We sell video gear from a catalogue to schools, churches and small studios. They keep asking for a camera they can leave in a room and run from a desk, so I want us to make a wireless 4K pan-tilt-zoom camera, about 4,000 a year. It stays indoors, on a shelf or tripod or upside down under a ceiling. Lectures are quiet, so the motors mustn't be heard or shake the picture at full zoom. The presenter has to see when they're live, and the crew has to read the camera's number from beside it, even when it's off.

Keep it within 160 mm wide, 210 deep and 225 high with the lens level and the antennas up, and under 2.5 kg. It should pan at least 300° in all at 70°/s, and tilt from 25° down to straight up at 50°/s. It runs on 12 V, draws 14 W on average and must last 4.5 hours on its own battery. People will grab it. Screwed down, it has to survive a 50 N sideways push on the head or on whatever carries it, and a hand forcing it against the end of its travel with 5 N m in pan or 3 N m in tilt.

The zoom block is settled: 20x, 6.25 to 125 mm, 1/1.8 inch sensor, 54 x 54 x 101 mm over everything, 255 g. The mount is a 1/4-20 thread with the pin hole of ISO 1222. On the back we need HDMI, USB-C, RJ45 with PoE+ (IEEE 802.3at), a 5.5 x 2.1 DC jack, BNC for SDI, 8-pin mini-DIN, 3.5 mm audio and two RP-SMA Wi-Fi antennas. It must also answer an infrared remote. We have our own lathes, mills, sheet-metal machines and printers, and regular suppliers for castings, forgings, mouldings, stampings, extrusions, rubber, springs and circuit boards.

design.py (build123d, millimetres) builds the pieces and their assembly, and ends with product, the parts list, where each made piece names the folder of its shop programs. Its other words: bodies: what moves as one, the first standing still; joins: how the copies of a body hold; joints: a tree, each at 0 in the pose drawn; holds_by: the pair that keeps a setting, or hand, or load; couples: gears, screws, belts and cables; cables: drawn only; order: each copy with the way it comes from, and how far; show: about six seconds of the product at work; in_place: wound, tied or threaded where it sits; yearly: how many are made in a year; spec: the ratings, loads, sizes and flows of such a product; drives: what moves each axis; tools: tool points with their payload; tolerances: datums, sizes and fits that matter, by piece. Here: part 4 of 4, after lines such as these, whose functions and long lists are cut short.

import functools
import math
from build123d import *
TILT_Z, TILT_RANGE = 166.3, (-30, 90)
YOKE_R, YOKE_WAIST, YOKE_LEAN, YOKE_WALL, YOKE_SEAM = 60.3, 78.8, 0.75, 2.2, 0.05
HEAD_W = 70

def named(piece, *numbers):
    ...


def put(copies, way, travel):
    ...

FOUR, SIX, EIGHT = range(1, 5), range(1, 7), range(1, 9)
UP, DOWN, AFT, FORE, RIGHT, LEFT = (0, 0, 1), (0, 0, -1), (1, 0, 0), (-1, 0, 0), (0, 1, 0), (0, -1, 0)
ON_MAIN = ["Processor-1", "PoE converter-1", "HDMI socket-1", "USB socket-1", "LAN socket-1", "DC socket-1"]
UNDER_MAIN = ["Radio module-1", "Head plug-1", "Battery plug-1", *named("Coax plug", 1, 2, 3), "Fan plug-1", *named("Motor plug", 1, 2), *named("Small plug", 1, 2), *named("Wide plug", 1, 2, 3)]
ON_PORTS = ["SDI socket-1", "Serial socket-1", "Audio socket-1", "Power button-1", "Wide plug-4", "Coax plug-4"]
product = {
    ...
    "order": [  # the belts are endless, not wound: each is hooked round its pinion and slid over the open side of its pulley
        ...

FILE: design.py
        {"group": "yoke", "steps": [
            {"put": ["Lens cradle-1"]}, put(["Drive trunnion-1"], LEFT, 10), put(["Idle trunnion-1"], RIGHT, 10), put(named("Trunnion screw", 1, 2, 3), LEFT, 30), put(named("Trunnion screw", 4, 5, 6), RIGHT, 30),
            put(["Trunnion dowel-1"], LEFT, 30), put(["@lens"], UP, 60), put(named("Block screw", *FOUR), DOWN, 10), put(["@tally"], FORE, 15), put(["Head shell-1"], UP, 45), put(["Head shell-2"], DOWN, 45),
            put(["Tally ring-1"], FORE, 15), put(named("Ring screw", *FOUR), FORE, 15), put(["Bezel-1"], FORE, 10),
            put(["Rear cap-1"], AFT, 15), put(named("Cap screw", *FOUR), AFT, 20), put(["Number insert-1"], AFT, 10),
            put(["@left arm"], LEFT, 20), put(["@right arm"], RIGHT, 20), put(["Tilt wave washer-1"], RIGHT, 10), put(["Tilt circlip-1"], RIGHT, 10),
            put(["Tilt pulley-1"], LEFT, 20), put(["Pulley washer-1"], LEFT, 10), put(["Tilt pulley screw-1"], LEFT, 15),
            put(["@home 2"], LEFT, 20), put(named("Home screw", 3, 4), LEFT, 10), put(["@saddle"], DOWN, 130),
            {"put": ["@motor 2"], "path": [[0, 15, 0], [0, 0, -45]]}, {"put": ["Tilt belt-1"], "in_place": "wound"}, *[put([f"@motor screw {k + 4}"], LEFT, 20) for k in FOUR],
            put(["@turntable"], DOWN, 40), put(named("Arm screw", *FOUR), DOWN, 15), put(named("Cover screw", 5, 6), DOWN, 40),
            {"put": ["Left cover-1"], "path": [[0, 0, 4], [0, -70, 0]]}, {"put": ["@label"], "path": [[0, 0, 4], [0, 70, 0]]}, put(named("Cover screw", *FOUR), DOWN, 40)]},
        {"group": "battery", "steps": [{"put": ["Battery cradle-1"]}, put(["Battery pad-3"], LEFT, 10), put(["Battery-1"], UP, 30), put([*named("Battery pad", 1, 2), "Lead clip-1"], UP, 10)]},
        {"group": "main board", "steps": [{"put": ["Main board-1"]}, put(UNDER_MAIN, DOWN, 10), put(ON_MAIN, UP, 30), put(["Thermal pad-1", *named("Sink spacer", *FOUR)], UP, 15),
                                          put(["Heat sink-1"], UP, 20), put(named("Sink screw", *FOUR), DOWN, 15), put(["Fan-1", "Fan rotor-1"], UP, 15), put(["Air duct-1"], UP, 30),
                                          put(named("Fan screw", *FOUR), UP, 20), put(["Thermal pad-3", *named("Gap pad", 1, 2, 3)], DOWN, 10)]},
        {"group": "tray", "steps": [{"put": ["Tray-1"]}, put(["Tripod insert-1"], UP, 20), put(named("Foot", *FOUR), DOWN, 10)]},
        {"group": "port board", "steps": [{"put": ["Port board-1"]}, put(ON_PORTS, AFT, 30), put(named("Panel standoff", 1, 2), AFT, 25), put(named("Port board screw", 1, 2), FORE, 10)]},
        {"group": "panel", "steps": [{"put": ["Rear panel-1"]}, put(named("Antenna socket", 1, 2), FORE, 15), put(named("Antenna nut", 1, 2), AFT, 12),
                                     put(["@port board"], FORE, 30), put(["SDI nut-1"], AFT, 15), put(named("Standoff screw", 1, 2), AFT, 15)]},
        {"put": ["Chassis-1"]},
        put(["Snap ring-1"], UP, 20), put(["Pan bearing outer-1", "Pan bearing inner-1"], UP, 20), put(["Pan bearing outer-2", "Pan bearing inner-2"], DOWN, 20),
        put(["@pan spindle"], UP, 30), put(["Wave washer-1"], DOWN, 15), put(["Circlip-1"], DOWN, 15),
        put(["@motor 1"], DOWN, 30), {"put": ["Pan belt-1"], "in_place": "wound"}, *[put([f"@motor screw {k}"], UP, 20) for k in FOUR],
        put(["@home 1"], UP, 20), put(named("Home screw", 1, 2), UP, 15), put(["@front board"], FORE, 20), put(named("Front board screw", 1, 2), FORE, 20),
        put(["@shell"], UP, 60), put(named("Shell screw", *SIX), DOWN, 55),
        put(["@yoke"], UP, 20), put(named("Yoke screw", *FOUR), DOWN, 60), put(named("Standoff", *FOUR), DOWN, 50),
        put(["@battery"], DOWN, 40), put(named("Battery screw", *FOUR), DOWN, 40),
        put(["@main board"], DOWN, 35), put(["@panel"], AFT, 25), put(named("Panel screw", 3, 4), AFT, 15),  # upside down, with every socket of the main board in view
        put(["@tray"], DOWN, 15), put(named("Tray screw", *FOUR), DOWN, 20), put(named("Panel screw", 1, 2), AFT, 15),
        put(["Antenna barrel-1", "Antenna blade-1"], AFT, 15), put(["Antenna barrel-2", "Antenna blade-2"], AFT, 15),
        put(["Badge-1"], LEFT, 20), put(["Badge-2"], RIGHT, 20),  # by the crew, upright for shelf or ceiling
    ],
    "show": [
        {"light": True, "seconds": 0.3},
        {"move": {"pan": 70, "tilt": -20, "fan": 720}, "seconds": 1.2},
        {"move": {"pan": 20, "tilt": 60, "fan": 1440}, "seconds": 1.4},
        {"move": {"pan": -110, "tilt": 15, "fan": 2520}, "seconds": 1.8},
        {"move": {"pan": 0, "tilt": 0, "fan": 3600}, "seconds": 1.5},
    ],
    "spec": {"grams": 2190, "size": [None, 140.2, 203.2], "volts": 12, "watts": 14, "run_hours": 4.5, "mates": [["Tripod insert-1", "1/4-20"]],
             "loads": [{"joint": "tilt", "newton_metres": 3}, {"joint": "pan", "newton_metres": 5},  # a hand forces the axes onto their stops, or pushes head and arm
                       {"on": "Head shell-1", "newtons": 50, "way": RIGHT, "at": [-45, -HEAD_W / 2, TILT_Z + 8]},
                       {"on": "Left cover-1", "newtons": 50, "way": RIGHT, "at": [0, -YOKE_R + 1, TILT_Z]}]},
}
